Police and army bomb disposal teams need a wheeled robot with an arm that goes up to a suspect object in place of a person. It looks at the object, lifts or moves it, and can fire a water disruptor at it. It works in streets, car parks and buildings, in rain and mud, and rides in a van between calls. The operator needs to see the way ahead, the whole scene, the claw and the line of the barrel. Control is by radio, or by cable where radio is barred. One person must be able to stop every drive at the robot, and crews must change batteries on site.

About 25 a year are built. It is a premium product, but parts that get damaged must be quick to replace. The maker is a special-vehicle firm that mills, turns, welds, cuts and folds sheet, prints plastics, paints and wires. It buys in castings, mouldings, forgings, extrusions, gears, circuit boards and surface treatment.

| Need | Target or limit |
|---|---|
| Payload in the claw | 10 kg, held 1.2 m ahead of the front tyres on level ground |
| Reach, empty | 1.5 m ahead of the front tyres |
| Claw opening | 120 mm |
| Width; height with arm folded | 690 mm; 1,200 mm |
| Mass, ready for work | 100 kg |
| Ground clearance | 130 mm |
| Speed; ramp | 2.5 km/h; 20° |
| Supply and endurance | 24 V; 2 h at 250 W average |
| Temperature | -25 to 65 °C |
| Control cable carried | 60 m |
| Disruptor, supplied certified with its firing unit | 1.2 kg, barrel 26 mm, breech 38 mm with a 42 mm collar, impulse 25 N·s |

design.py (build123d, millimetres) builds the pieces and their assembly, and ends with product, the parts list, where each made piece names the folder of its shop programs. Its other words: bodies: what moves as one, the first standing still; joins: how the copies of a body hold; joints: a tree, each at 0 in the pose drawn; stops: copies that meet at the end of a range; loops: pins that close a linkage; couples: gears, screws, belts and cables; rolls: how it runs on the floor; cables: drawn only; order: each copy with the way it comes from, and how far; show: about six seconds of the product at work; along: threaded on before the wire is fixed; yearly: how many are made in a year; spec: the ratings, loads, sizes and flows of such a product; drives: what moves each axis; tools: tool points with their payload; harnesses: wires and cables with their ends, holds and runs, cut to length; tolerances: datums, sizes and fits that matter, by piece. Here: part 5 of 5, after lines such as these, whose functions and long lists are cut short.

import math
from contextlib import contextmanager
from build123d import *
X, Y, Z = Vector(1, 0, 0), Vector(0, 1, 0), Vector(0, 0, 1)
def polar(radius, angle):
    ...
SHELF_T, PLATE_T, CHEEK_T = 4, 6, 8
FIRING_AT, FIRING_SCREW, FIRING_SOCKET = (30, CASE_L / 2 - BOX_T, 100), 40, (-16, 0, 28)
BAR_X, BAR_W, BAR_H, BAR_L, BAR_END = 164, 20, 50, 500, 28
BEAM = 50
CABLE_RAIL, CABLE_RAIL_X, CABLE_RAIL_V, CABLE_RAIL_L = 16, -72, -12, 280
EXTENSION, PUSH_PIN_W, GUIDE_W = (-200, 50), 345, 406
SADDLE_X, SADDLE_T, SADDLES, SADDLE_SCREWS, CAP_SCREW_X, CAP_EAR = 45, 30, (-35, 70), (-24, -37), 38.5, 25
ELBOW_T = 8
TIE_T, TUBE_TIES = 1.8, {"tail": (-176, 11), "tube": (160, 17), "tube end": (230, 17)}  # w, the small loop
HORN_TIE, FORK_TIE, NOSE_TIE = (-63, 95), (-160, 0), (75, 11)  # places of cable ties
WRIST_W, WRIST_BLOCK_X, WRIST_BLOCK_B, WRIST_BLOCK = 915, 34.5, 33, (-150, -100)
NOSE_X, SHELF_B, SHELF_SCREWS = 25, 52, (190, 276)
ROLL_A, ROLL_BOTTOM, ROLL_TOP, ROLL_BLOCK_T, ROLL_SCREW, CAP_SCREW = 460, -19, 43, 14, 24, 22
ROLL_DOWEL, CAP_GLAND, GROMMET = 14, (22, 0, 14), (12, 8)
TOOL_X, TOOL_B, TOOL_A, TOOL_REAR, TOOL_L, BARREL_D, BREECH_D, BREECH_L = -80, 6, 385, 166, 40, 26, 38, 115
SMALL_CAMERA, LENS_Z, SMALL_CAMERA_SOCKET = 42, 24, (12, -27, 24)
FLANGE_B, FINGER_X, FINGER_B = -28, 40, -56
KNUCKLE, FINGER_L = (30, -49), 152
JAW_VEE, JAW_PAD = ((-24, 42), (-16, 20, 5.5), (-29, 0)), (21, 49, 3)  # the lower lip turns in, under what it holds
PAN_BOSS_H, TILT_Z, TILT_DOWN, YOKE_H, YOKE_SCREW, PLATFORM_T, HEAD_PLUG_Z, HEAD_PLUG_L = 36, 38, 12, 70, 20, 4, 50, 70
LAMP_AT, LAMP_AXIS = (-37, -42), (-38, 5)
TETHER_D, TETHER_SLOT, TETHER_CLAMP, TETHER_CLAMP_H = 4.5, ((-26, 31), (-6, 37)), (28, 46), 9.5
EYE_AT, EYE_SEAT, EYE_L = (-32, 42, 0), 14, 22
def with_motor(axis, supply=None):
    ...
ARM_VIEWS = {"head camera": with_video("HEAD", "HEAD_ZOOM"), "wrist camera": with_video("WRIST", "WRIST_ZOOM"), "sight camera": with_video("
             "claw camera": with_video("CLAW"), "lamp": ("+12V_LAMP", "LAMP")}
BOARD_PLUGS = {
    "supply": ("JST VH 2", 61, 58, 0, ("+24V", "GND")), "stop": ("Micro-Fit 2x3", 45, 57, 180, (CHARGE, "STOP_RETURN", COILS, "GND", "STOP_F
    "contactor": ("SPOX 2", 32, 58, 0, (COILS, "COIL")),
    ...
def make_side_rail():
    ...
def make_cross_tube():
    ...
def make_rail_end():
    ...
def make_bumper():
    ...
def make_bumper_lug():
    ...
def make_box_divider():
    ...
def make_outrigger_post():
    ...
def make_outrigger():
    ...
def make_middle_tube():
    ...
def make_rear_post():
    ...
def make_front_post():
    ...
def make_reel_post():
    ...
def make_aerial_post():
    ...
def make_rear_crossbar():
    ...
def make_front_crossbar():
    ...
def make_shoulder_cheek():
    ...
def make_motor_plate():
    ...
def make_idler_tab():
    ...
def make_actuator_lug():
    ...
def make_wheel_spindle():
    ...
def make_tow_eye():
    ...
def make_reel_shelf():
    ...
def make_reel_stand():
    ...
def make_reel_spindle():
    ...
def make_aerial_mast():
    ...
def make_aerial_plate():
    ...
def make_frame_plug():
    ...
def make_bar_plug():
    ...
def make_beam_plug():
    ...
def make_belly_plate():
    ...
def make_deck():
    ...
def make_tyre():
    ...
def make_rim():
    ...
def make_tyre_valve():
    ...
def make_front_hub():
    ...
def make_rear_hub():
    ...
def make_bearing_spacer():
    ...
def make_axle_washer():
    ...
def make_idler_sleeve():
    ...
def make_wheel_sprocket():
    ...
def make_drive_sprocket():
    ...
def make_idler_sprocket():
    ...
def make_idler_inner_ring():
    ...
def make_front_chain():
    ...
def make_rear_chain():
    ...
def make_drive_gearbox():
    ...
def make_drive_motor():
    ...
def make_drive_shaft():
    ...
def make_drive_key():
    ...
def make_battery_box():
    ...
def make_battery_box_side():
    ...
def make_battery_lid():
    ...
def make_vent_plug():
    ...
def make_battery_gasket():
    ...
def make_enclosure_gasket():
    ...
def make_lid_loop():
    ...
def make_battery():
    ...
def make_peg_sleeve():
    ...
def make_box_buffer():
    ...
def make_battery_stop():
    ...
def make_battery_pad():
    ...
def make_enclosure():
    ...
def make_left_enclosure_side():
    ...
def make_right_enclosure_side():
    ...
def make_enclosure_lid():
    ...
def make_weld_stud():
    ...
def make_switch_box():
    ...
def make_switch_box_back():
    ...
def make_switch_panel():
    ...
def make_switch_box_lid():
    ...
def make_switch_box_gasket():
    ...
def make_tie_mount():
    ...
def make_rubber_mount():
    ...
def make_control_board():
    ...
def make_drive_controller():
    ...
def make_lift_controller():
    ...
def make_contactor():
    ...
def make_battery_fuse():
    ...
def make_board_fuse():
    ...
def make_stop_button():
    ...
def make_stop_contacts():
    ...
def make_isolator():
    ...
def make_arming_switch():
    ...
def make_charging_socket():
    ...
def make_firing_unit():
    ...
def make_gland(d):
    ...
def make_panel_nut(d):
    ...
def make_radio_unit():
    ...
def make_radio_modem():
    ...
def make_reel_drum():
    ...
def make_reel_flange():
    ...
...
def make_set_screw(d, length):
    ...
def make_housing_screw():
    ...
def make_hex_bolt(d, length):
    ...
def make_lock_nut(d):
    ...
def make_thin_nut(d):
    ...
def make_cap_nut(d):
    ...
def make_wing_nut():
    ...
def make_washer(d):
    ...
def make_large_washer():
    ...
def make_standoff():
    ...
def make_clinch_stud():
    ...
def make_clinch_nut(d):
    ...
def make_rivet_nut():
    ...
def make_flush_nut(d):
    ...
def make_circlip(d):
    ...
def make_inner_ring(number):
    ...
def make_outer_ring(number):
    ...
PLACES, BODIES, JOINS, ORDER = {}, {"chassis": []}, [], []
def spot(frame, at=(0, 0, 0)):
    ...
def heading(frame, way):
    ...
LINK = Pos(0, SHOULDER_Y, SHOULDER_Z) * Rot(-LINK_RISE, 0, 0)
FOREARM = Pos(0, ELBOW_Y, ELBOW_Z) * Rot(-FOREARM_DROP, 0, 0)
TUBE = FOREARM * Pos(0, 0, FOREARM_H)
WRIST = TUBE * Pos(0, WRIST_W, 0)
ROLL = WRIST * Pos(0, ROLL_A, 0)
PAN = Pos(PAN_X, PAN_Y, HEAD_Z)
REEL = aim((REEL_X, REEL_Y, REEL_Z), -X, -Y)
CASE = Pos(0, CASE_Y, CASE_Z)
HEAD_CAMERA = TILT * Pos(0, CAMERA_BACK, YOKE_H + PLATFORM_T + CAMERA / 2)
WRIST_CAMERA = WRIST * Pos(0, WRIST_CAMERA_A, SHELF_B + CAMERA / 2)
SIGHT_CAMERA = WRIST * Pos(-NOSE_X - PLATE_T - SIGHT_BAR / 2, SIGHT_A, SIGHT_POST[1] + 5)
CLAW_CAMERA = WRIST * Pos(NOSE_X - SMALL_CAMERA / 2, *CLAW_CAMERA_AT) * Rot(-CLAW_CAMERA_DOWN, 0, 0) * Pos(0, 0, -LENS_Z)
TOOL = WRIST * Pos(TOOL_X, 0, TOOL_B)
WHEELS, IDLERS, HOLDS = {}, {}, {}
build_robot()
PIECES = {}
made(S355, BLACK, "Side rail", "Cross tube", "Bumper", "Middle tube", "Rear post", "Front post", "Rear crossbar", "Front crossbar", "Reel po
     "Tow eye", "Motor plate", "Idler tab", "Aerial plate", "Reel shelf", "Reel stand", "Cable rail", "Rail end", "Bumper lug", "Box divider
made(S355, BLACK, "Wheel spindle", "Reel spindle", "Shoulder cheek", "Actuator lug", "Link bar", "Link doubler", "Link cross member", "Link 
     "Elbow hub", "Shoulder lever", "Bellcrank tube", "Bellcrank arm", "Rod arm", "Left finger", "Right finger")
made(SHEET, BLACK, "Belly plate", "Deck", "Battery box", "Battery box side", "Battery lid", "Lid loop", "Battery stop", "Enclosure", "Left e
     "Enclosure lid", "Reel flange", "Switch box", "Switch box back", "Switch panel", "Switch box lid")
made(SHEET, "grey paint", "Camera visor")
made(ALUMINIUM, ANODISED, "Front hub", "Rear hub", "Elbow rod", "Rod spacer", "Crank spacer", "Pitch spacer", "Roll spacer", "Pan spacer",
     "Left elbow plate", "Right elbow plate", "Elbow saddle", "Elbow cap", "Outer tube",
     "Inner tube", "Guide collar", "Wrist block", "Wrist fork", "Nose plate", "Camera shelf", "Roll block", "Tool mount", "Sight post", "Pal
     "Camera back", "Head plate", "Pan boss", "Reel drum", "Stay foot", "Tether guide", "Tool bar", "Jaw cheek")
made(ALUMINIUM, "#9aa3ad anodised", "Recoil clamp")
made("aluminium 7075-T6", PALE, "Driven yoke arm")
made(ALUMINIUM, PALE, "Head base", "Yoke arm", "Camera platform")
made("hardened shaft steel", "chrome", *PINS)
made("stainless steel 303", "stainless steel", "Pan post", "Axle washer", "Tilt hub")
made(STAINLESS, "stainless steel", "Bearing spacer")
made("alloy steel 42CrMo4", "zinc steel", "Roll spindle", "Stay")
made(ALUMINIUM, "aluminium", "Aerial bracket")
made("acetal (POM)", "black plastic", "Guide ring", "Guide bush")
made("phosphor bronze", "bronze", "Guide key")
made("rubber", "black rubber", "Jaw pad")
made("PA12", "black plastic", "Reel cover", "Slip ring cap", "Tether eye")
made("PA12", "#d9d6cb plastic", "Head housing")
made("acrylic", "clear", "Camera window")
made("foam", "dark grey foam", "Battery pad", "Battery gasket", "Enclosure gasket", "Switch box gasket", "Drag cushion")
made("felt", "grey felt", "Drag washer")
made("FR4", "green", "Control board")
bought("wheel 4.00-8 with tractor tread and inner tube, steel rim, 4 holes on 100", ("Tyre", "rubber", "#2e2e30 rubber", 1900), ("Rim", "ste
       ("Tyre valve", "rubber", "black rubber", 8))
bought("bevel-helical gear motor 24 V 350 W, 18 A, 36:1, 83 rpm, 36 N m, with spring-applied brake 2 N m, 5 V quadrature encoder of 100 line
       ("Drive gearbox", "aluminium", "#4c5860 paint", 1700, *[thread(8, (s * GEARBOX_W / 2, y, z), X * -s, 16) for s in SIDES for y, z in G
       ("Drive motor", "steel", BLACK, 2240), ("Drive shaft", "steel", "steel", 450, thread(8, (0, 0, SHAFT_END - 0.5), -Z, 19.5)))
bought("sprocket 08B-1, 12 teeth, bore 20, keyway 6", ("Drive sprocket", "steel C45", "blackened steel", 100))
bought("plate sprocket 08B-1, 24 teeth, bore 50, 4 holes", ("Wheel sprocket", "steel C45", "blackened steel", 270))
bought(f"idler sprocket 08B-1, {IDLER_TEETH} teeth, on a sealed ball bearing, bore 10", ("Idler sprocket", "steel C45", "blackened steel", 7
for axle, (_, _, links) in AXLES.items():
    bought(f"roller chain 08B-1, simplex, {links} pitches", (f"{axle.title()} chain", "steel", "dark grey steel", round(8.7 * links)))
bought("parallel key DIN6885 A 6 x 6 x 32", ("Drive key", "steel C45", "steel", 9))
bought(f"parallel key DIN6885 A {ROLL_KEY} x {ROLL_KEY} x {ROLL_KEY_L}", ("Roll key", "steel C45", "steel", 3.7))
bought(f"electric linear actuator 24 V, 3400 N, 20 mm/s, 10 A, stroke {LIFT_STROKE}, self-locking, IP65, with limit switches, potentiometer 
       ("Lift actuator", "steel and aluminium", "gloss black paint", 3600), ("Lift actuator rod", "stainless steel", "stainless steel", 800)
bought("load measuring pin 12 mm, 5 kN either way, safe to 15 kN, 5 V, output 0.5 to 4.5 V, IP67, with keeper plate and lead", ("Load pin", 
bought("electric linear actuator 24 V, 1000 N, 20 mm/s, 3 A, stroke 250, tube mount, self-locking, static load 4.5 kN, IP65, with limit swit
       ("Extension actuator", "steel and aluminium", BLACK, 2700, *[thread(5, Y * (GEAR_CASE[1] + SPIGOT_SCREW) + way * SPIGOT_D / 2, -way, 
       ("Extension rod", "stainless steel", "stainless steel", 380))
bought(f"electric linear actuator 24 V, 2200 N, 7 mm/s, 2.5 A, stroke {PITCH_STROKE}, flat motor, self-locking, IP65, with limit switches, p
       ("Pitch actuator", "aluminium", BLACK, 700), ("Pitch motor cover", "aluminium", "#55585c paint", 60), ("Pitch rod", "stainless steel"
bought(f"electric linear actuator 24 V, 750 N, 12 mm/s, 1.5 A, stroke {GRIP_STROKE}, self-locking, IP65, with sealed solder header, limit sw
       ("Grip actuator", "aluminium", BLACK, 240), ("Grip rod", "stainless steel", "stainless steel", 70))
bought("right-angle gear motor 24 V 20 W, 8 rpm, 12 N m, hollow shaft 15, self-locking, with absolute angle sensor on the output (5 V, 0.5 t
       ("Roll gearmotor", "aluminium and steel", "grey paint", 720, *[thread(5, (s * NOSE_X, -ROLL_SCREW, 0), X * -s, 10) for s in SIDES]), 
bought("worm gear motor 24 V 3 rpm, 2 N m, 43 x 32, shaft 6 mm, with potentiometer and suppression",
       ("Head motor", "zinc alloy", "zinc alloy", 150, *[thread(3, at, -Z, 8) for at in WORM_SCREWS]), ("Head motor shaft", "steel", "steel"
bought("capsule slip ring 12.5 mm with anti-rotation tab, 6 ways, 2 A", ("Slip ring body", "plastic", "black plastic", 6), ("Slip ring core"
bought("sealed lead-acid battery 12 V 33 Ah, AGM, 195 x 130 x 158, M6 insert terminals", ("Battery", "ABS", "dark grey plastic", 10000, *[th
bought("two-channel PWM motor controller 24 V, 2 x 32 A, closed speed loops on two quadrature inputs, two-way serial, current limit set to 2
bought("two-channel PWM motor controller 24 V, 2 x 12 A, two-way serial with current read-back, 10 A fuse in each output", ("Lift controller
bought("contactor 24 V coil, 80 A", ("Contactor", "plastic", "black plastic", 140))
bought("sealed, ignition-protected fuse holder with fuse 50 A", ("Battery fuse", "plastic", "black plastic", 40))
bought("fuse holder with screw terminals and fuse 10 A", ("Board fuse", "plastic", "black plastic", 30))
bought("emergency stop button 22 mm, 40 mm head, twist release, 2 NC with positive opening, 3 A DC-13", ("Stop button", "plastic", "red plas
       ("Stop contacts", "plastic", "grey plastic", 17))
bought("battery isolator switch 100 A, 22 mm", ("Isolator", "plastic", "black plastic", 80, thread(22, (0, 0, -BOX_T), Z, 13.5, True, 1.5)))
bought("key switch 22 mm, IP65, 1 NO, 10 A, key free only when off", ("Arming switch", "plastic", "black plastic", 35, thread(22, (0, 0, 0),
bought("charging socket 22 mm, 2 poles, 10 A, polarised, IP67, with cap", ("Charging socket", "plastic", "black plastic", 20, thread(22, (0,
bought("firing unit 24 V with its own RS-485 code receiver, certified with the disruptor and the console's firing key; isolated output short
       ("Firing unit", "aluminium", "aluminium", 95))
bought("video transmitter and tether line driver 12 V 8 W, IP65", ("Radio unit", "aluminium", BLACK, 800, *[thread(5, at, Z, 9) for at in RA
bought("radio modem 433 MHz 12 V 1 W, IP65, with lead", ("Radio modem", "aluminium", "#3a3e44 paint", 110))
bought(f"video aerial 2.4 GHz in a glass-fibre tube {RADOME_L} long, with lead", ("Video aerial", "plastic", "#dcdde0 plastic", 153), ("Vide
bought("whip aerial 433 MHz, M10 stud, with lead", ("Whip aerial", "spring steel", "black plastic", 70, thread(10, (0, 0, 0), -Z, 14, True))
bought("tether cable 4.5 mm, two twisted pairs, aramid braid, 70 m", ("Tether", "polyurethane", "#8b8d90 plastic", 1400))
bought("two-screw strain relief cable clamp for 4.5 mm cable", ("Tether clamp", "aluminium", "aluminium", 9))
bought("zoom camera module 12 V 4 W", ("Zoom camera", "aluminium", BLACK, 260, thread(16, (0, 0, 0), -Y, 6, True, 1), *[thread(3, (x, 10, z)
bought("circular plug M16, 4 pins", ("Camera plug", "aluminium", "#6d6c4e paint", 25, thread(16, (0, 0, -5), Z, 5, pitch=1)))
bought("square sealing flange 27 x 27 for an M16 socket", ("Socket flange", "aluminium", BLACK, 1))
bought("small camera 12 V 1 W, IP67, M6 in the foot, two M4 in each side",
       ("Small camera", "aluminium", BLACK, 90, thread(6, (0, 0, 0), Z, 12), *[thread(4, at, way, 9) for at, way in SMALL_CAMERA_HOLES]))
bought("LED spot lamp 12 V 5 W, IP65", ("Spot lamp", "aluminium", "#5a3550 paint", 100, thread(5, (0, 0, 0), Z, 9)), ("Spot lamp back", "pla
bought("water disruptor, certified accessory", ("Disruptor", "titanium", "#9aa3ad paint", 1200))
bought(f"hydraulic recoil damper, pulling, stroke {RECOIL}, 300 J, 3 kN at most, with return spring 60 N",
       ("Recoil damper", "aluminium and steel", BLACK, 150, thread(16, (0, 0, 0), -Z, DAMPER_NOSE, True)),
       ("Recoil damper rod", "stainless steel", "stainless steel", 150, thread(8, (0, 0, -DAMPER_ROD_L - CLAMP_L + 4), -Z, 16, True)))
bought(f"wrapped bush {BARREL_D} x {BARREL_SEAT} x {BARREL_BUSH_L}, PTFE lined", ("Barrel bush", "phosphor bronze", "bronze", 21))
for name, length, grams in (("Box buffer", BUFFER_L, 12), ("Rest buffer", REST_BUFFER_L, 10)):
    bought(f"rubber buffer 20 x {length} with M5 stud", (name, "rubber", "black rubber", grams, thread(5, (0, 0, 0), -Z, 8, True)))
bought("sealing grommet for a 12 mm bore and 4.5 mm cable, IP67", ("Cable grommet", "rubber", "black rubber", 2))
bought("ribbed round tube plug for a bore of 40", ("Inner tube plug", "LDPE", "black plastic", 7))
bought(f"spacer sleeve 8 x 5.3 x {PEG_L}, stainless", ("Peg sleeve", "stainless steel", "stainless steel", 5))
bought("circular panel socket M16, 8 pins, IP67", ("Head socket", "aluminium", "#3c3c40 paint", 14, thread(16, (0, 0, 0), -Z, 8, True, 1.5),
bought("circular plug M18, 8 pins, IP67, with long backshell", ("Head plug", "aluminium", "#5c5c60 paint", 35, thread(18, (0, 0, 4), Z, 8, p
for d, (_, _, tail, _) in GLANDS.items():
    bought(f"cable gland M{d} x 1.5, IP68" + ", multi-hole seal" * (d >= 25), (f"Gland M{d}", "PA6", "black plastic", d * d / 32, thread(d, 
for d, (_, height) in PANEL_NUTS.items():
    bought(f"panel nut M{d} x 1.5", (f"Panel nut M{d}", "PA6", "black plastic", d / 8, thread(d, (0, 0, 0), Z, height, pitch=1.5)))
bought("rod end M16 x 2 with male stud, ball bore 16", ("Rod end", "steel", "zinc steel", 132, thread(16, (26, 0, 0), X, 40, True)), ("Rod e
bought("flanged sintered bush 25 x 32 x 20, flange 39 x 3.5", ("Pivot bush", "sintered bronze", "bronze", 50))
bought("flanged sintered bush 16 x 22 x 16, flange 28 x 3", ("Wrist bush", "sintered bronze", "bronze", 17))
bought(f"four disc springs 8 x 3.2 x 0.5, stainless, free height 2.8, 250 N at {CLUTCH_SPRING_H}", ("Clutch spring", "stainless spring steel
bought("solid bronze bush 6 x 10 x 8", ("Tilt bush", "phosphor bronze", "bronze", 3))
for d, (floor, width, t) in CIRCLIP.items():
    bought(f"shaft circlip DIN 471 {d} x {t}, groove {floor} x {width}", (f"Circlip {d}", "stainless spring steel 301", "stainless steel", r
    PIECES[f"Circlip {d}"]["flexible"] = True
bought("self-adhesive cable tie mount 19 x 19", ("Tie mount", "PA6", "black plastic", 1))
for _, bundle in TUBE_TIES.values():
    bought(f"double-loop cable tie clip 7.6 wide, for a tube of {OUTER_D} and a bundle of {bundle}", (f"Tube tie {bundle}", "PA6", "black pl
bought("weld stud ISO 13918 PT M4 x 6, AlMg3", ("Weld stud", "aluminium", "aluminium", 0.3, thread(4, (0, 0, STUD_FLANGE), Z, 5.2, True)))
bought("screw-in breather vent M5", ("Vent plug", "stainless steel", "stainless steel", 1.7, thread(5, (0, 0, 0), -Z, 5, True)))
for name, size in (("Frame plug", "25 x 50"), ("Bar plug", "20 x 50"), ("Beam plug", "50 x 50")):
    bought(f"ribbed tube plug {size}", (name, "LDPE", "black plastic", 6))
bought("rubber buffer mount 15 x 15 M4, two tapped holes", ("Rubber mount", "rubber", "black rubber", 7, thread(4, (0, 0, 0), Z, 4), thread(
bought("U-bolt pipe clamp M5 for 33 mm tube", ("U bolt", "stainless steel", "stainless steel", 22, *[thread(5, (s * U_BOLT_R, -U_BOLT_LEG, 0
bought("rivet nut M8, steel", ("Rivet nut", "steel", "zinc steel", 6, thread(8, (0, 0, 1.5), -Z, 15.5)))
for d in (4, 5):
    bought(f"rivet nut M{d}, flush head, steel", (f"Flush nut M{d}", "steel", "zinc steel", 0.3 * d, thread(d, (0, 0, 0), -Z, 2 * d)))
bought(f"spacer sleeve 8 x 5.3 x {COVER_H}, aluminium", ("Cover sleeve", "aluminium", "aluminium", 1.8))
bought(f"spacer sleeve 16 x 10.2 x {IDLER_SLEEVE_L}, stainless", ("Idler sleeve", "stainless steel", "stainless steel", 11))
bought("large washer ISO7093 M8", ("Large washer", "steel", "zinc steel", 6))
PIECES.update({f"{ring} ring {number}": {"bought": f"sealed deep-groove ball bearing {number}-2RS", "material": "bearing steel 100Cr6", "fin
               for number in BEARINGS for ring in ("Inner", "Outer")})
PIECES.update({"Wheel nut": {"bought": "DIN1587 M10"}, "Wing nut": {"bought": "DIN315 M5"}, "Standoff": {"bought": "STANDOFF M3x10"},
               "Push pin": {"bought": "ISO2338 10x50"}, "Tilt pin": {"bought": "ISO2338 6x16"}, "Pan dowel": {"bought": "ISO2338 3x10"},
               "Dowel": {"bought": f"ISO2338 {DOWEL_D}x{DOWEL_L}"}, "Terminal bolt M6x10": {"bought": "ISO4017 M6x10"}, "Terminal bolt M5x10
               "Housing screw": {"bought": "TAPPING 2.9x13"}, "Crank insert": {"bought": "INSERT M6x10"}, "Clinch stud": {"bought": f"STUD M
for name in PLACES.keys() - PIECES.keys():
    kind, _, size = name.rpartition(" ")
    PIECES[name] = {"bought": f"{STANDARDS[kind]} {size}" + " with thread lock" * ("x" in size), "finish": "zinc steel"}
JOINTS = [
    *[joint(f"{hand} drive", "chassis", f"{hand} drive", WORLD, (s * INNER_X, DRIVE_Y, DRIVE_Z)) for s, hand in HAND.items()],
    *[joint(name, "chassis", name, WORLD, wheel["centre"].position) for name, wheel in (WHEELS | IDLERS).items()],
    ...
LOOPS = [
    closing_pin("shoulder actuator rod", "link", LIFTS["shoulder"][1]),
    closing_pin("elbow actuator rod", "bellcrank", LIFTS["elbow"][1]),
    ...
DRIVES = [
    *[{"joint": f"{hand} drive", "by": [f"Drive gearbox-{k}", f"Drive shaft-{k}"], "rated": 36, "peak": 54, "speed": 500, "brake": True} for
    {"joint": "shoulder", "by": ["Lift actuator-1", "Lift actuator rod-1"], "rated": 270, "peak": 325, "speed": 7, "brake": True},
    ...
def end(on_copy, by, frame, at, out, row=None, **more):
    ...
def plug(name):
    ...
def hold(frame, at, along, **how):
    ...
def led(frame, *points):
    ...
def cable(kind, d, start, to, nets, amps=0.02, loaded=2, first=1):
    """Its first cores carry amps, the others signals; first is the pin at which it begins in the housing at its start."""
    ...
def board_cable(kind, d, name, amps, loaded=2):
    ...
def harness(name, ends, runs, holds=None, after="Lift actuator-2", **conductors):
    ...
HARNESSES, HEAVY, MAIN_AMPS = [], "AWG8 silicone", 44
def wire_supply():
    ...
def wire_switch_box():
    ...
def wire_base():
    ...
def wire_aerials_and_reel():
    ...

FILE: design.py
def wire_arm():
    pair = {"by": "M8 5", "at": spot(WRIST, (NOSE_X + PLATE_T + 6, 235, 34)), "body": "wrist", "fitted_in_place": True}
    ends = {
        "extension": end("Extension actuator-1", "M12 5", PLACES["Extension actuator"][0], (-39, 36, -5), -X),
        "pitch": end("Pitch actuator-1", "M8 5", PLACES["Pitch actuator"][0], (25, 40, 0), X),
        "roll": end("Roll gearmotor-1", "M8 6", PLACES["Roll gearmotor"][0], Y * -226, -Y),
        "grip": {**pair, "out": heading(WRIST, -Y), "mates": "Grip lead.grip plug"},
        "head": end("Head socket-1", "M17 8", PLACES["Head socket"][0], Z * HEAD_PLUG_L, Z, drawn="Head plug-1"),
        "head camera": end("Zoom camera-2", "M17 4", HEAD_CAMERA, Y * -38, -Y, drawn="Camera plug-2"),
        "wrist camera": end("Zoom camera-1", "M17 4", WRIST_CAMERA, Y * -38, -Y, drawn="Camera plug-1"),
        "sight camera": end("Small camera-3", "M8 4", SIGHT_CAMERA, SMALL_CAMERA_SOCKET, -Y),
        "lamp": end("Spot lamp back-1", "lead", PLACES["Spot lamp back"][0], (LAMP_AXIS[0], -80, LAMP_AXIS[1]), -Y),
        "claw camera": end("Small camera-2", "M8 4", CLAW_CAMERA, SMALL_CAMERA_SOCKET, -Y, keyed="by a label"),
    }
    cables = [*[board_cable("5x0.34 robot cable", 5.2, name, amps) for name, amps in (("extension", 3), ("pitch", 2.5))], board_cable("5x0.25 robot cable", 5, "grip", 1.5),
              cable("2x0.34 screened robot cable", 4.4, "firing unit", "breech", ("FIRING_A", "FIRING_B", "SCREEN"), 1),  # the drain wire lies on the third pin and the shell of both plugs
              board_cable("5x0.14 robot cable", 4.4, "roll", 1.2), board_cable("8x0.14 robot cable", 4.9, "head", 0.3, 4),
              *[cable(*(("2x0.14 robot cable", 3.4) if name == "lamp" else ("4x0.14 screened robot cable", 4.4)), "views plug", name, nets, 0.4, first=1 + 4 * k)
                for k, (name, nets) in enumerate(ARM_VIEWS.items())]]
    tails = {"extension": 200, "pitch": 205, "roll": 207, "grip": 210, "head": 230, "views": 135}
    runs = [["gland", 146, "fan"], *[["fan", length, f"{name} plug"] for name, length in tails.items()], ["fan", 182, *led(CASE, (-15, -15, 112), (14, 40, 108)), "firing unit"]]
    ends.update({f"{name} plug": plug(name) for name in tails})
    ends["firing unit"] = end("Firing unit-1", "M8 3", PLACES["Firing unit"][0], FIRING_SOCKET, Z, X, fitted_in_place=True)
    ends["breech"] = end("Disruptor-1", "M8 3", TOOL, Y * (TOOL_REAR - 8), -Y)  # plugged in only for a shot
    holds = {
        "gland": HOLDS["arm"], "fan": hold(CASE, (-45, 20, 104), -Y),
        "rail": hold(LINK, (CABLE_RAIL_X, -BAR_L - BEAM - 30, CABLE_RAIL_V - CABLE_RAIL / 2 - 10.5), -Y, tie="Cable rail-1"),
        "elbow": hold(FOREARM, (SADDLE_X + ELBOW_T + 10.5, *HORN_TIE), Z, tie="Right elbow plate-1"),
        **{name: HOLDS[name] for name in TUBE_TIES},
        "camera fork": hold(HEAD_CAMERA, Y * -58, Y),
        "fork": hold(WRIST, (WRIST_BLOCK_X + PLATE_T + 8.6, *FORK_TIE), Y, tie="Wrist fork-2"),
        "nose": hold(WRIST, (NOSE_X + PLATE_T + 8.2, *NOSE_TIE), Y, tie="Nose plate-1"),
    }
    runs += [
        {"via": ["gland", 830, [-55, 490, 485], [-60, 570, 565], [-65, 480, 645], [-70, 250, 615], "rail", 470, [0, 0, 710], [50, -105, 785], "elbow"], "cover": "spiral"},
        {"via": ["elbow", 155, *led(TUBE, (62, -100, 32)), "tail"], "cover": "ties"},
        # The two loops behind the head are wide enough for its whole pan
        ["tail", 500, [52, -365, 932], [58, -440, 1000], "head"],
        {"via": ["tail", 572, [72, -365, 925], [78, -458, 1020], [66, -440, 1140], "camera fork"], "cover": "ties"},
        ["head camera", 20, "camera fork", 160, [0, -385, 1160], "lamp"],
        ["tail", 300, [42, -250, 880], [15, -215, 820], [6, -255, 770], [6, -320, 790], "extension"],
        {"via": ["elbow", 265, *led(TUBE, (64, -10, 42)), "tube", 71, "tube end", 595, *led(TUBE, (60, 495, -110)), "fork", 262, *led(WRIST, (82, -40, 14)), "nose"], "cover": "spiral"},
        ["fork", 215, *led(WRIST, (75, -118, -25), (100, -160, -60)), "pitch"],
        ["nose", 200, *led(WRIST, (25, 25, 55)), "wrist camera"],
        ["nose", 275, *led(WRIST, (10, -10, 95)), "sight camera"],
        ["nose", 150, *led(WRIST, (38, 140, 11), (22, 170, 11)), "roll"],
        ["nose", 138, "grip"],
        ["nose", 220, *led(WRIST, (50, 115, 40), (30, 50, 80)), "claw camera"],
        ["nose", 505, *led(WRIST, (60, 115, 45), (30, 20, 110), (-70, -20, 60)), "breech"],
    ]
    harness("Arm", ends, runs, holds, after="Camera plug-2", cables=cables)
    harness("Grip lead", {"grip plug": {**pair, "out": heading(WRIST, Y), "mates": "Arm.grip"}, "grip": end("Slip ring body-1", "lead", ROLL, (6.25, 0, ROLL_TOP + CAP_GLAND[2]), X)},
            [["grip plug", 50, "tie", 195, *led(WRIST, (55, 380, 48), (74, 435, 55)), "cap", 23, "grip"]], {"cap": HOLDS["cap"], "tie": hold(WRIST, (NOSE_X + PLATE_T + 3, 315, 38), Y, tie="Nose plate-1")},
            after="Camera plug-2", cables=[board_cable("5x0.25 cable", 4.5, "grip", 1.5)])


def wire_head_and_grip():
    shell, nets = PLACES["Head socket"][0], BOARD_PLUGS["head"][4]
    cups = {str(pin): spot(shell, (*polar(3.5, 45 * pin), -13)) for pin in range(1, len(nets) + 1)}
    motors = {axis: end(f"Head motor-{k}", "lead", PLACES["Head motor"][k - 1], (15, 0, -12.5), X) for k, axis in enumerate(("pan", "tilt"), 1)}
    harness("Head", {"socket": end("Head socket-1", "solder", shell, Z * -13, -Z, pins=cups), **motors},
            [["socket", 10, "fork", 95, *led(PAN, (-10, -34, 16)), "pan"], ["fork", 34, "tilt"]], {"fork": hold(shell, Z * -25, -Z)}, after="Head motor-2",
            wires=[[net, f"socket.{nets.index(net) + 1}", f"{axis}.{pin}", "AWG28 silicone grey", 0.3 if pin < 3 else 0.02]  # the potentiometers share pins 5 and 8
                   for axis in motors for pin, net in enumerate(with_motor(axis.upper(), "HEAD"), 1)])
    # The slip ring's leads are soldered to the actuator's sealed header after threading, and potted under an adhesive-lined boot
    harness("Grip", {"ring": end("Slip ring core-1", "lead", ROLL, Z * (ROLL_TOP - 2), -Z), "actuator": end("Grip actuator-1", "solder", PLACES["Grip actuator"][0], (0, 34, 13), Y, X, pitch=1)},
            [["ring", 148, *led(ROLL, (0, 0, -45), (-10, 0, -75)), "tie"], {"via": ["tie", 17, "actuator"], "cover": "shrink"}],
            {"tie": hold(PLACES["Grip actuator"][0], (0, 51, 11.6), -Y, tie="Grip actuator-1")}, after="Camera plug-2",
            wires=[[net, f"ring.{k}", f"actuator.{k}", "AWG26 silicone black", 1.5 if k < 3 else 0.02] for k, net in enumerate(with_motor("GRIP"), 1)])


wire_supply()
wire_switch_box()
wire_base()
wire_aerials_and_reel()
wire_arm()
wire_head_and_grip()


def copies(name, piece):
    return [place * piece for place in PLACES[name]]


if __name__ == "__main__":
    assembly = Compound(children=[
        *copies("Side rail", make_side_rail()),  # Side rail
        *copies("Middle tube", make_middle_tube()),  # Middle tube
        *copies("Cross tube", make_cross_tube()),  # Cross tube
        *copies("Wheel spindle", make_wheel_spindle()),  # Wheel spindle
        *copies("Motor plate", make_motor_plate()),  # Motor plate
        *copies("Idler tab", make_idler_tab()),  # Idler tab
        *copies("Rear post", make_rear_post()),  # Rear post
        *copies("Front post", make_front_post()),  # Front post
        *copies("Rear crossbar", make_rear_crossbar()),  # Rear crossbar
        *copies("Front crossbar", make_front_crossbar()),  # Front crossbar
        *copies("Shoulder cheek", make_shoulder_cheek()),  # Shoulder cheek
        *copies("Actuator lug", make_actuator_lug()),  # Actuator lug
        *copies("Aerial post", make_aerial_post()),  # Aerial post
        *copies("Aerial plate", make_aerial_plate()),  # Aerial plate
        *copies("Reel post", make_reel_post()),  # Reel post
        *copies("Reel shelf", make_reel_shelf()),  # Reel shelf
        *copies("Reel stand", make_reel_stand()),  # Reel stand
        *copies("Reel spindle", make_reel_spindle()),  # Reel spindle
        *copies("Aerial mast", make_aerial_mast()),  # Aerial mast
        *copies("Frame plug", make_frame_plug()),  # Frame plug
        *copies("Flush nut M5", make_flush_nut(5)),  # Flush nut M5
        *copies("Flush nut M4", make_flush_nut(4)),  # Flush nut M4
        *copies("Belly plate", make_belly_plate()),  # Belly plate
        *copies("Button screw M5x14", make_button_screw(5, 14)),  # Button screw M5x14
        *copies("Deck", make_deck()),  # Deck
        *copies("Radio unit", make_radio_unit()),  # Radio unit
        *copies("Rubber mount", make_rubber_mount()),  # Rubber mount
        *copies("Button screw M4x6", make_button_screw(4, 6)),  # Button screw M4x6
        *copies("Button screw M5x10", make_button_screw(5, 10)),  # Button screw M5x10
        *copies("Hex bolt M5x12", make_hex_bolt(5, 12)),  # Hex bolt M5x12
        *copies("Radio modem", make_radio_modem()),  # Radio modem
        *copies("Button screw M4x12", make_button_screw(4, 12)),  # Button screw M4x12
        *copies("Enclosure", make_enclosure()),  # Enclosure
        *copies("Left enclosure side", make_left_enclosure_side()),  # Left enclosure side
        *copies("Right enclosure side", make_right_enclosure_side()),  # Right enclosure side
        *copies("Clinch nut M4", make_clinch_nut(4)),  # Clinch nut M4
        *copies("Standoff", make_standoff()),  # Standoff
        *copies("Gland M20", make_gland(20)),  # Gland M20
        *copies("Panel nut M20", make_panel_nut(20)),  # Panel nut M20
        *copies("Gland M25", make_gland(25)),  # Gland M25
        *copies("Panel nut M25", make_panel_nut(25)),  # Panel nut M25
        *copies("Gland M16", make_gland(16)),  # Gland M16
        *copies("Panel nut M16", make_panel_nut(16)),  # Panel nut M16
        *copies("Gland M32", make_gland(32)),  # Gland M32
        *copies("Panel nut M32", make_panel_nut(32)),  # Panel nut M32
        *copies("Gland M12", make_gland(12)),  # Gland M12
        *copies("Panel nut M12", make_panel_nut(12)),  # Panel nut M12
        *copies("Tie mount", make_tie_mount()),  # Tie mount
        *copies("Cap screw M4x5", make_cap_screw(4, 5)),  # Cap screw M4x5
        *copies("Lift controller", make_lift_controller()),  # Lift controller
        *copies("Button screw M4x8", make_button_screw(4, 8)),  # Button screw M4x8
        *copies("Drive controller", make_drive_controller()),  # Drive controller
        *copies("Contactor", make_contactor()),  # Contactor
        *copies("Board fuse", make_board_fuse()),  # Board fuse
        *copies("Stop button", make_stop_button()),  # Stop button
        *copies("Panel nut M22", make_panel_nut(22)),  # Panel nut M22
        *copies("Stop contacts", make_stop_contacts()),  # Stop contacts
        *copies("Isolator", make_isolator()),  # Isolator
        *copies("Control board", make_control_board()),  # Control board
        *copies("Cap screw M3x8", make_cap_screw(3, 8)),  # Cap screw M3x8
        *copies("Small camera", make_small_camera()),  # Small camera
        *copies("Drive gearbox", make_drive_gearbox()),  # Drive gearbox
        *copies("Drive motor", make_drive_motor()),  # Drive motor
        *copies("Drive shaft", make_drive_shaft()),  # Drive shaft
        *copies("Washer M8", make_washer(8)),  # Washer M8
        *copies("Cap screw M8x20", make_cap_screw(8, 20)),  # Cap screw M8x20
        *copies("Drive key", make_drive_key()),  # Drive key
        *copies("Drive sprocket", make_drive_sprocket()),  # Drive sprocket
        *copies("Large washer", make_large_washer()),  # Large washer
        *copies("Idler sleeve", make_idler_sleeve()),  # Idler sleeve
        *copies("Lock nut M8", make_lock_nut(8)),  # Lock nut M8
        *copies("Rear hub", make_rear_hub()),  # Rear hub
        *copies("Inner ring 6004", make_inner_ring(6004)),  # Inner ring 6004
        *copies("Outer ring 6004", make_outer_ring(6004)),  # Outer ring 6004
        *copies("Bearing spacer", make_bearing_spacer()),  # Bearing spacer
        *copies("Cap screw M10x25", make_cap_screw(10, 25)),  # Cap screw M10x25
        *copies("Wheel sprocket", make_wheel_sprocket()),  # Wheel sprocket
        *copies("Button screw M6x16", make_button_screw(6, 16)),  # Button screw M6x16
        *copies("Axle washer", make_axle_washer()),  # Axle washer
        *copies("Lock nut M12", make_lock_nut(12)),  # Lock nut M12
        *copies("Rear chain", make_rear_chain()),  # Rear chain
        *copies("Front hub", make_front_hub()),  # Front hub
        *copies("Front chain", make_front_chain()),  # Front chain
        *copies("Tyre", make_tyre()),  # Tyre
        *copies("Rim", make_rim()),  # Rim
        *copies("Tyre valve", make_tyre_valve()),  # Tyre valve
        *copies("Wheel nut", make_cap_nut(10)),  # Wheel nut
        *copies("Lift actuator", make_lift_actuator()),  # Lift actuator
        *copies("Lift actuator rod", make_lift_actuator_rod()),  # Lift actuator rod
        *copies("Actuator band", make_actuator_band()),  # Actuator band
        *copies("Clevis pin", make_clevis_pin()),  # Clevis pin
        *copies("Circlip 12", make_circlip(12)),  # Circlip 12
        *copies("Link cross member", make_link_cross_member()),  # Link cross member
        *copies("Link beam", make_link_beam()),  # Link beam
        *copies("Elbow hub", make_elbow_hub()),  # Elbow hub
        *copies("Cable rail", make_cable_rail()),  # Cable rail
        *copies("Link bar", make_link_bar()),  # Link bar
        *copies("Link doubler", make_link_doubler()),  # Link doubler
        *copies("Lever hub", make_lever_hub()),  # Lever hub
        *copies("Short hub", make_short_hub()),  # Short hub
        *copies("Shoulder lever", make_shoulder_lever()),  # Shoulder lever
        *copies("Pivot bush", make_pivot_bush()),  # Pivot bush
        *copies("Bar plug", make_bar_plug()),  # Bar plug
        *copies("Beam plug", make_beam_plug()),  # Beam plug
        *copies("Rivet nut", make_rivet_nut()),  # Rivet nut
        *copies("Hex bolt M8x16", make_hex_bolt(8, 16)),  # Hex bolt M8x16
        *copies("Bellcrank tube", make_bellcrank_tube()),  # Bellcrank tube
        *copies("Rod arm", make_rod_arm()),  # Rod arm
        *copies("Bellcrank arm", make_bellcrank_arm()),  # Bellcrank arm
        *copies("Shoulder pin", make_shoulder_pin()),  # Shoulder pin
        *copies("Circlip 25", make_circlip(25)),  # Circlip 25
        *copies("Set screw M4x12", make_set_screw(4, 12)),  # Set screw M4x12
        *copies("Extension actuator", make_extension_actuator()),  # Extension actuator
        *copies("Extension rod", make_extension_rod()),  # Extension rod
        *copies("Inner tube", make_inner_tube()),  # Inner tube
        *copies("Guide ring", make_guide_ring()),  # Guide ring
        *copies("Set screw M5x8", make_set_screw(5, 8)),  # Set screw M5x8
        *copies("Push pin", make_push_pin()),  # Push pin
        *copies("Outer tube", make_outer_tube()),  # Outer tube
        *copies("Guide collar", make_guide_collar()),  # Guide collar
        *copies("Guide bush", make_guide_bush()),  # Guide bush
        *copies("Elbow saddle", make_elbow_saddle()),  # Elbow saddle
        *copies("Elbow cap", make_elbow_cap()),  # Elbow cap
        *copies("Cap screw M6x35", make_cap_screw(6, 35)),  # Cap screw M6x35
        *copies("Left elbow plate", make_left_elbow_plate()),  # Left elbow plate
        *copies("Cap screw M6x18", make_cap_screw(6, 18)),  # Cap screw M6x18
        *copies("Right elbow plate", make_right_elbow_plate()),  # Right elbow plate
        *copies("Tube tie 11", make_tube_tie(11)),  # Tube tie 11
        *copies("Tube tie 17", make_tube_tie(17)),  # Tube tie 17
        *copies("Elbow pin", make_elbow_pin()),  # Elbow pin
        *copies("Elbow rod", make_elbow_rod()),  # Elbow rod
        *copies("Rod end", make_rod_end()),  # Rod end
        *copies("Rod end ball", make_rod_end_ball()),  # Rod end ball
        *copies("Thin nut M16", make_thin_nut(16)),  # Thin nut M16
        *copies("Crank spacer", make_crank_spacer()),  # Crank spacer
        *copies("Crank pin", make_crank_pin()),  # Crank pin
        *copies("Circlip 16", make_circlip(16)),  # Circlip 16
        *copies("Rod spacer", make_rod_spacer()),  # Rod spacer
        *copies("Rod pin", make_rod_pin()),  # Rod pin
        *copies("Wrist block", make_wrist_block()),  # Wrist block
        *copies("Cap screw M6x75", make_cap_screw(6, 75)),  # Cap screw M6x75
        *copies("Lock nut M6", make_lock_nut(6)),  # Lock nut M6
        *copies("Wrist fork", make_wrist_fork()),  # Wrist fork
        *copies("Roll spindle", make_roll_spindle()),  # Roll spindle
        *copies("Roll block", make_roll_block()),  # Roll block
        *copies("Inner ring 6002", make_inner_ring(6002)),  # Inner ring 6002
        *copies("Outer ring 6002", make_outer_ring(6002)),  # Outer ring 6002
        *copies("Roll spacer", make_roll_spacer()),  # Roll spacer
        *copies("Roll key", make_roll_key()),  # Roll key
        *copies("Roll gearmotor", make_roll_gearmotor()),  # Roll gearmotor
        *copies("Roll output", make_roll_output()),  # Roll output
        *copies("Circlip 15", make_circlip(15)),  # Circlip 15
        *copies("Slip ring body", make_slip_ring_body()),  # Slip ring body
        *copies("Slip ring core", make_slip_ring_core()),  # Slip ring core
        *copies("Slip ring cap", make_slip_ring_cap()),  # Slip ring cap
        *copies("Nose plate", make_nose_plate()),  # Nose plate
        *copies("Camera tube", make_camera_tube()),  # Camera tube
        *copies("Camera window", make_camera_window()),  # Camera window
        *copies("Zoom camera", make_zoom_camera()),  # Zoom camera
        *copies("Camera back", make_camera_back()),  # Camera back
        *copies("Cap screw M3x16", make_cap_screw(3, 16)),  # Cap screw M3x16
        *copies("Button screw M3x8", make_button_screw(3, 8)),  # Button screw M3x8
        *copies("Camera visor", make_camera_visor()),  # Camera visor
        *copies("Camera shelf", make_camera_shelf()),  # Camera shelf
        *copies("Button screw M4x20", make_button_screw(4, 20)),  # Button screw M4x20
        *copies("Cable grommet", make_cable_grommet()),  # Cable grommet
        *copies("Tool mount", make_tool_mount()),  # Tool mount
        *copies("Wrist bush", make_wrist_bush()),  # Wrist bush
        *copies("Wrist pin", make_wrist_pin()),  # Wrist pin
        *copies("Pitch actuator", make_pitch_actuator()),  # Pitch actuator
        *copies("Pitch motor cover", make_pitch_motor_cover()),  # Pitch motor cover
        *copies("Pitch rod", make_pitch_rod()),  # Pitch rod
        *copies("Pitch spacer", make_pitch_spacer()),  # Pitch spacer
        *copies("Anchor pin", make_anchor_pin()),  # Anchor pin
        *copies("Pitch pin", make_pitch_pin()),  # Pitch pin
        *copies("Sight post", make_sight_post()),  # Sight post
        *copies("Cap screw M5x18", make_cap_screw(5, 18)),  # Cap screw M5x18
        *copies("Disruptor", make_disruptor()),  # Disruptor
        *copies("Palm", make_palm()),  # Palm
        *copies("Jaw", make_jaw()),  # Jaw
        *copies("Jaw pad", make_jaw_pad()),  # Jaw pad
        *copies("Left finger", make_left_finger()),  # Left finger
        *copies("Button screw M5x16", make_button_screw(5, 16)),  # Button screw M5x16
        *copies("Right finger", make_right_finger()),  # Right finger
        *copies("Gripper pin", make_gripper_pin()),  # Gripper pin
        *copies("Circlip 8", make_circlip(8)),  # Circlip 8
        *copies("Grip actuator", make_grip_actuator()),  # Grip actuator
        *copies("Grip rod", make_grip_rod()),  # Grip rod
        *copies("Head plate", make_head_plate()),  # Head plate
        *copies("Button screw M4x16", make_button_screw(4, 16)),  # Button screw M4x16
        *copies("Pan boss", make_pan_boss()),  # Pan boss
        *copies("Inner ring 6801", make_inner_ring(6801)),  # Inner ring 6801
        *copies("Outer ring 6801", make_outer_ring(6801)),  # Outer ring 6801
        *copies("Pan spacer", make_pan_spacer()),  # Pan spacer
        *copies("Head base", make_head_base()),  # Head base
        *copies("Pan post", make_pan_post()),  # Pan post
        *copies("Pan dowel", make_pan_dowel()),  # Pan dowel
        *copies("Head motor", make_head_motor()),  # Head motor
        *copies("Head motor shaft", make_head_motor_shaft()),  # Head motor shaft
        *copies("Cap screw M3x45", make_cap_screw(3, 45)),  # Cap screw M3x45
        *copies("Head housing", make_head_housing()),  # Head housing
        *copies("Tilt bush", make_tilt_bush()),  # Tilt bush
        *copies("Head socket", make_head_socket()),  # Head socket
        *copies("Countersunk screw M3x8", make_countersunk_screw(3, 8)),  # Countersunk screw M3x8
        *copies("Housing screw", make_housing_screw()),  # Housing screw
        *copies("Tilt pin", make_tilt_pin()),  # Tilt pin
        *copies("Yoke arm", make_yoke_arm()),  # Yoke arm
        *copies("Set screw M3x10", make_set_screw(3, 10)),  # Set screw M3x10
        *copies("Camera platform", make_camera_platform()),  # Camera platform
        *copies("Button screw M3x10", make_button_screw(3, 10)),  # Button screw M3x10
        *copies("Spot lamp", make_spot_lamp()),  # Spot lamp
        *copies("Spot lamp back", make_spot_lamp_back()),  # Spot lamp back
        *copies("Head plug", make_head_plug()),  # Head plug
        *copies("Camera plug", make_camera_plug()),  # Camera plug
        *copies("Stay foot", make_stay_foot()),  # Stay foot
        *copies("Hex bolt M6x50", make_hex_bolt(6, 50)),  # Hex bolt M6x50
        *copies("Stay", make_stay()),  # Stay
        *copies("Tether guide", make_tether_guide()),  # Tether guide
        *copies("Aerial bracket", make_aerial_bracket()),  # Aerial bracket
        *copies("Video aerial", make_video_aerial()),  # Video aerial
        *copies("Video aerial cap", make_video_aerial_cap()),  # Video aerial cap
        *copies("U bolt", make_u_bolt()),  # U bolt
        *copies("Wing nut", make_wing_nut()),  # Wing nut
        *copies("Whip aerial", make_whip_aerial()),  # Whip aerial
        *copies("Thin nut M10", make_thin_nut(10)),  # Thin nut M10
        *copies("Drag washer", make_drag_washer()),  # Drag washer
        *copies("Reel drum", make_reel_drum()),  # Reel drum
        *copies("Reel flange", make_reel_flange()),  # Reel flange
        *copies("Tether", make_tether()),  # Tether
        *copies("Reel cover", make_reel_cover()),  # Reel cover
        *copies("Cover sleeve", make_cover_sleeve()),  # Cover sleeve
        *copies("Washer M5", make_washer(5)),  # Washer M5
        *copies("Cap screw M5x35", make_cap_screw(5, 35)),  # Cap screw M5x35
        *copies("Crank insert", make_crank_insert()),  # Crank insert
        *copies("Washer M6", make_washer(6)),  # Washer M6
        *copies("Hex bolt M6x10", make_hex_bolt(6, 10)),  # Hex bolt M6x10
        *copies("Enclosure lid", make_enclosure_lid()),  # Enclosure lid
        *copies("Enclosure gasket", make_enclosure_gasket()),  # Enclosure gasket
        *copies("Battery box", make_battery_box()),  # Battery box
        *copies("Battery stop", make_battery_stop()),  # Battery stop
        *copies("Battery box side", make_battery_box_side()),  # Battery box side
        *copies("Clinch nut M5", make_clinch_nut(5)),  # Clinch nut M5
        *copies("Battery fuse", make_battery_fuse()),  # Battery fuse
        *copies("Button screw M4x10", make_button_screw(4, 10)),  # Button screw M4x10
        *copies("Battery pad", make_battery_pad()),  # Battery pad
        *copies("Battery", make_battery()),  # Battery
        *copies("Battery lid", make_battery_lid()),  # Battery lid
        *copies("Lid loop", make_lid_loop()),  # Lid loop
        *copies("Vent plug", make_vent_plug()),  # Vent plug
        *copies("Thin nut M5", make_thin_nut(5)),  # Thin nut M5
        *copies("Battery gasket", make_battery_gasket()),  # Battery gasket
        *copies("Bumper", make_bumper()),  # Bumper
        *copies("Tow eye", make_tow_eye()),  # Tow eye
        *copies("Rail end", make_rail_end()),  # Rail end
        *copies("Bumper lug", make_bumper_lug()),  # Bumper lug
        *copies("Box divider", make_box_divider()),  # Box divider
        *copies("Box buffer", make_box_buffer()),  # Box buffer
        *copies("Peg sleeve", make_peg_sleeve()),  # Peg sleeve
        *copies("Outrigger post", make_outrigger_post()),  # Outrigger post
        *copies("Outrigger", make_outrigger()),  # Outrigger
        *copies("Switch box", make_switch_box()),  # Switch box
        *copies("Switch box back", make_switch_box_back()),  # Switch box back
        *copies("Switch panel", make_switch_panel()),  # Switch panel
        *copies("Switch box lid", make_switch_box_lid()),  # Switch box lid
        *copies("Switch box gasket", make_switch_box_gasket()),  # Switch box gasket
        *copies("Arming switch", make_arming_switch()),  # Arming switch
        *copies("Charging socket", make_charging_socket()),  # Charging socket
        *copies("Firing unit", make_firing_unit()),  # Firing unit
        *copies("Rest plate", make_rest_plate()),  # Rest plate
        *copies("Dowel", make_dowel()),  # Dowel
        *copies("Inner tube plug", make_inner_tube_plug()),  # Inner tube plug
        *copies("Tool bar", make_tool_bar()),  # Tool bar
        *copies("Barrel bush", make_barrel_bush()),  # Barrel bush
        *copies("Recoil damper", make_recoil_damper()),  # Recoil damper
        *copies("Recoil damper rod", make_recoil_damper_rod()),  # Recoil damper rod
        *copies("Recoil clamp", make_recoil_clamp()),  # Recoil clamp
        *copies("Jaw cheek", make_jaw_cheek()),  # Jaw cheek
        *copies("Driven yoke arm", make_driven_yoke_arm()),  # Driven yoke arm
        *copies("Drag cushion", make_drag_cushion()),  # Drag cushion
        *copies("Tether clamp", make_tether_clamp()),  # Tether clamp
        *copies("Tether eye", make_tether_eye()),  # Tether eye
        *copies("Terminal bolt M6x10", make_hex_bolt(6, 10)),  # Terminal bolt M6x10
        *copies("Cap screw M4x30", make_cap_screw(4, 30)),  # Cap screw M4x30
        *copies("Cap screw M5x6", make_cap_screw(5, 6)),  # Cap screw M5x6
        *copies("Cap screw M5x30", make_cap_screw(5, 30)),  # Cap screw M5x30
        *copies("Button screw M5x20", make_button_screw(5, 20)),  # Button screw M5x20
        *copies("Set screw M3x4", make_set_screw(3, 4)),  # Set screw M3x4
        *copies("Set screw M6x25", make_set_screw(6, 25)),  # Set screw M6x25
        *copies("Thin nut M6", make_thin_nut(6)),  # Thin nut M6
        *copies("Idler sprocket", make_idler_sprocket()),  # Idler sprocket
        *copies("Idler inner ring", make_idler_inner_ring()),  # Idler inner ring
        *copies("Cap screw M10x45", make_cap_screw(10, 45)),  # Cap screw M10x45
        *copies("Washer M10", make_washer(10)),  # Washer M10
        *copies("Lock nut M10", make_lock_nut(10)),  # Lock nut M10
        *copies("Load pin", make_load_pin()),  # Load pin
        *copies("Rest buffer", make_rest_buffer()),  # Rest buffer
        *copies("Guide key", make_guide_key()),  # Guide key
        *copies("Tilt hub", make_tilt_hub()),  # Tilt hub
        *copies("Clutch spring", make_clutch_spring()),  # Clutch spring
        *copies("Set screw M3x6", make_set_screw(3, 6)),  # Set screw M3x6
        *copies("Cap screw M3x25", make_cap_screw(3, 25)),  # Cap screw M3x25
        *copies("Weld stud", make_weld_stud()),  # Weld stud
        *copies("Washer M4", make_washer(4)),  # Washer M4
        *copies("Cap nut M4", make_cap_nut(4)),  # Cap nut M4
        *copies("Lock nut M4", make_lock_nut(4)),  # Lock nut M4
        *copies("Terminal bolt M5x10", make_hex_bolt(5, 10)),  # Terminal bolt M5x10
        *copies("Socket flange", make_socket_flange()),  # Socket flange
        *copies("Clinch stud", make_clinch_stud()),  # Clinch stud
    ])

product = {
    "name": "Wheeled bomb disposal robot",
    "yearly": 25,

    "pieces": {name: PIECES[name] for name in PLACES},
    "bodies": BODIES,
    "joins": JOINS,
    "joints": JOINTS,
    "loops": LOOPS,
    "couples": [*[{"follows": name, "drive": wheel["drive"], "between": wheel["between"], "belt": wheel["belt"]} for name, wheel in (WHEELS | IDLERS).items()],
                {"follows": "right finger", "drive": "grip", "ratio": -1, "between": ["Right finger-1", "Left finger-2"]}],
    "stops": [{"joint": "extension", "at": at, "between": ["Guide key-1", "Inner tube-1"]} for at in EXTENSION],
    # All four wheels are driven, each side by its own motor, and it steers by skidding
    "rolls": {"along": [0, 1, 0], "wheels": [[name, wheel["tyre"]] for name, wheel in WHEELS.items()], "driven_by": "left rear wheel"},
    "drives": DRIVES,
    # The load pin weighs what the claw holds. From it, the tilt sensor and the joints' angles the controller stops any move that would leave less than
    # 5 degrees to tipping beyond the slope. Going over then takes 2.1 J; brakes that close at the creep of 0.1 m/s, which the encoders hold, bring 0.6 J,
    # and more speed is given only in that proportion. So 10 kg go out to 1,650 from the shoulder on the level, 1,400 on 5 degrees and 1,000 on 10.
    # It also refuses any pose that brings the claw within 200 mm of the chassis or a tyre
    "tools": [{"on": "Jaw-1", "at": spot(ROLL, (-FINGER_X - JAW_VEE[1][0], 0, FINGER_B - FINGER_L + JAW_VEE[1][1])), "payload_kg": 10}],
    "harnesses": HARNESSES,
    "cables": [{"d": TETHER_D, "finish": "#8b8d90 plastic", "through": [["chassis", spot(REEL, (0, 73, 48)), [0, -1, 0]],
                                                                  *[["chassis", spot(PLACES["Tether guide"][0], Vector(EYE_AT) + X * x), [0, -1, 0]] for x in (EYE_L + 2, -18)]]}],
    # Dowel holes are reamed through both pieces, screwed together on their pins; the plate's holes are then opened to a slip fit, and the set is marked
    "tolerances": {"together": [["Tool mount", "Nose plate"], ["Roll block", "Nose plate"], ["Wrist block", "Wrist fork"],
                                ["Elbow saddle", "Left elbow plate"], ["Elbow saddle", "Right elbow plate"]]},
    "order": ORDER,
    "show": [
        {"move": {"left drive": -180, "right drive": -180, "camera pan": 45}, "seconds": 1.2},
        {"move": {"shoulder": 95, "elbow": -42, "extension": -120, "wrist pitch": 46, "grip": 26, "camera pan": 0, "camera tilt": 15}, "seconds": 2},
        {"move": {"extension": 0, "wrist roll": 90}, "seconds": 0.8},
        {"move": {"grip": 4}, "seconds": 0.5},
        {"move": {"shoulder": 30, "elbow": 15, "extension": -180, "wrist pitch": -5, "camera tilt": 0}, "seconds": 1.8},
    ],
    # The watts are for driving, the hours for mixed work, the temperatures those of the actuators; the batteries bear -20 to 50
    "spec": {"grams": 100000, "volts": 24, "watts": 250, "run_hours": 2, "use": "vehicle, outdoor", "celsius": [-25, 65], "size": [690, None, 1200]},
}
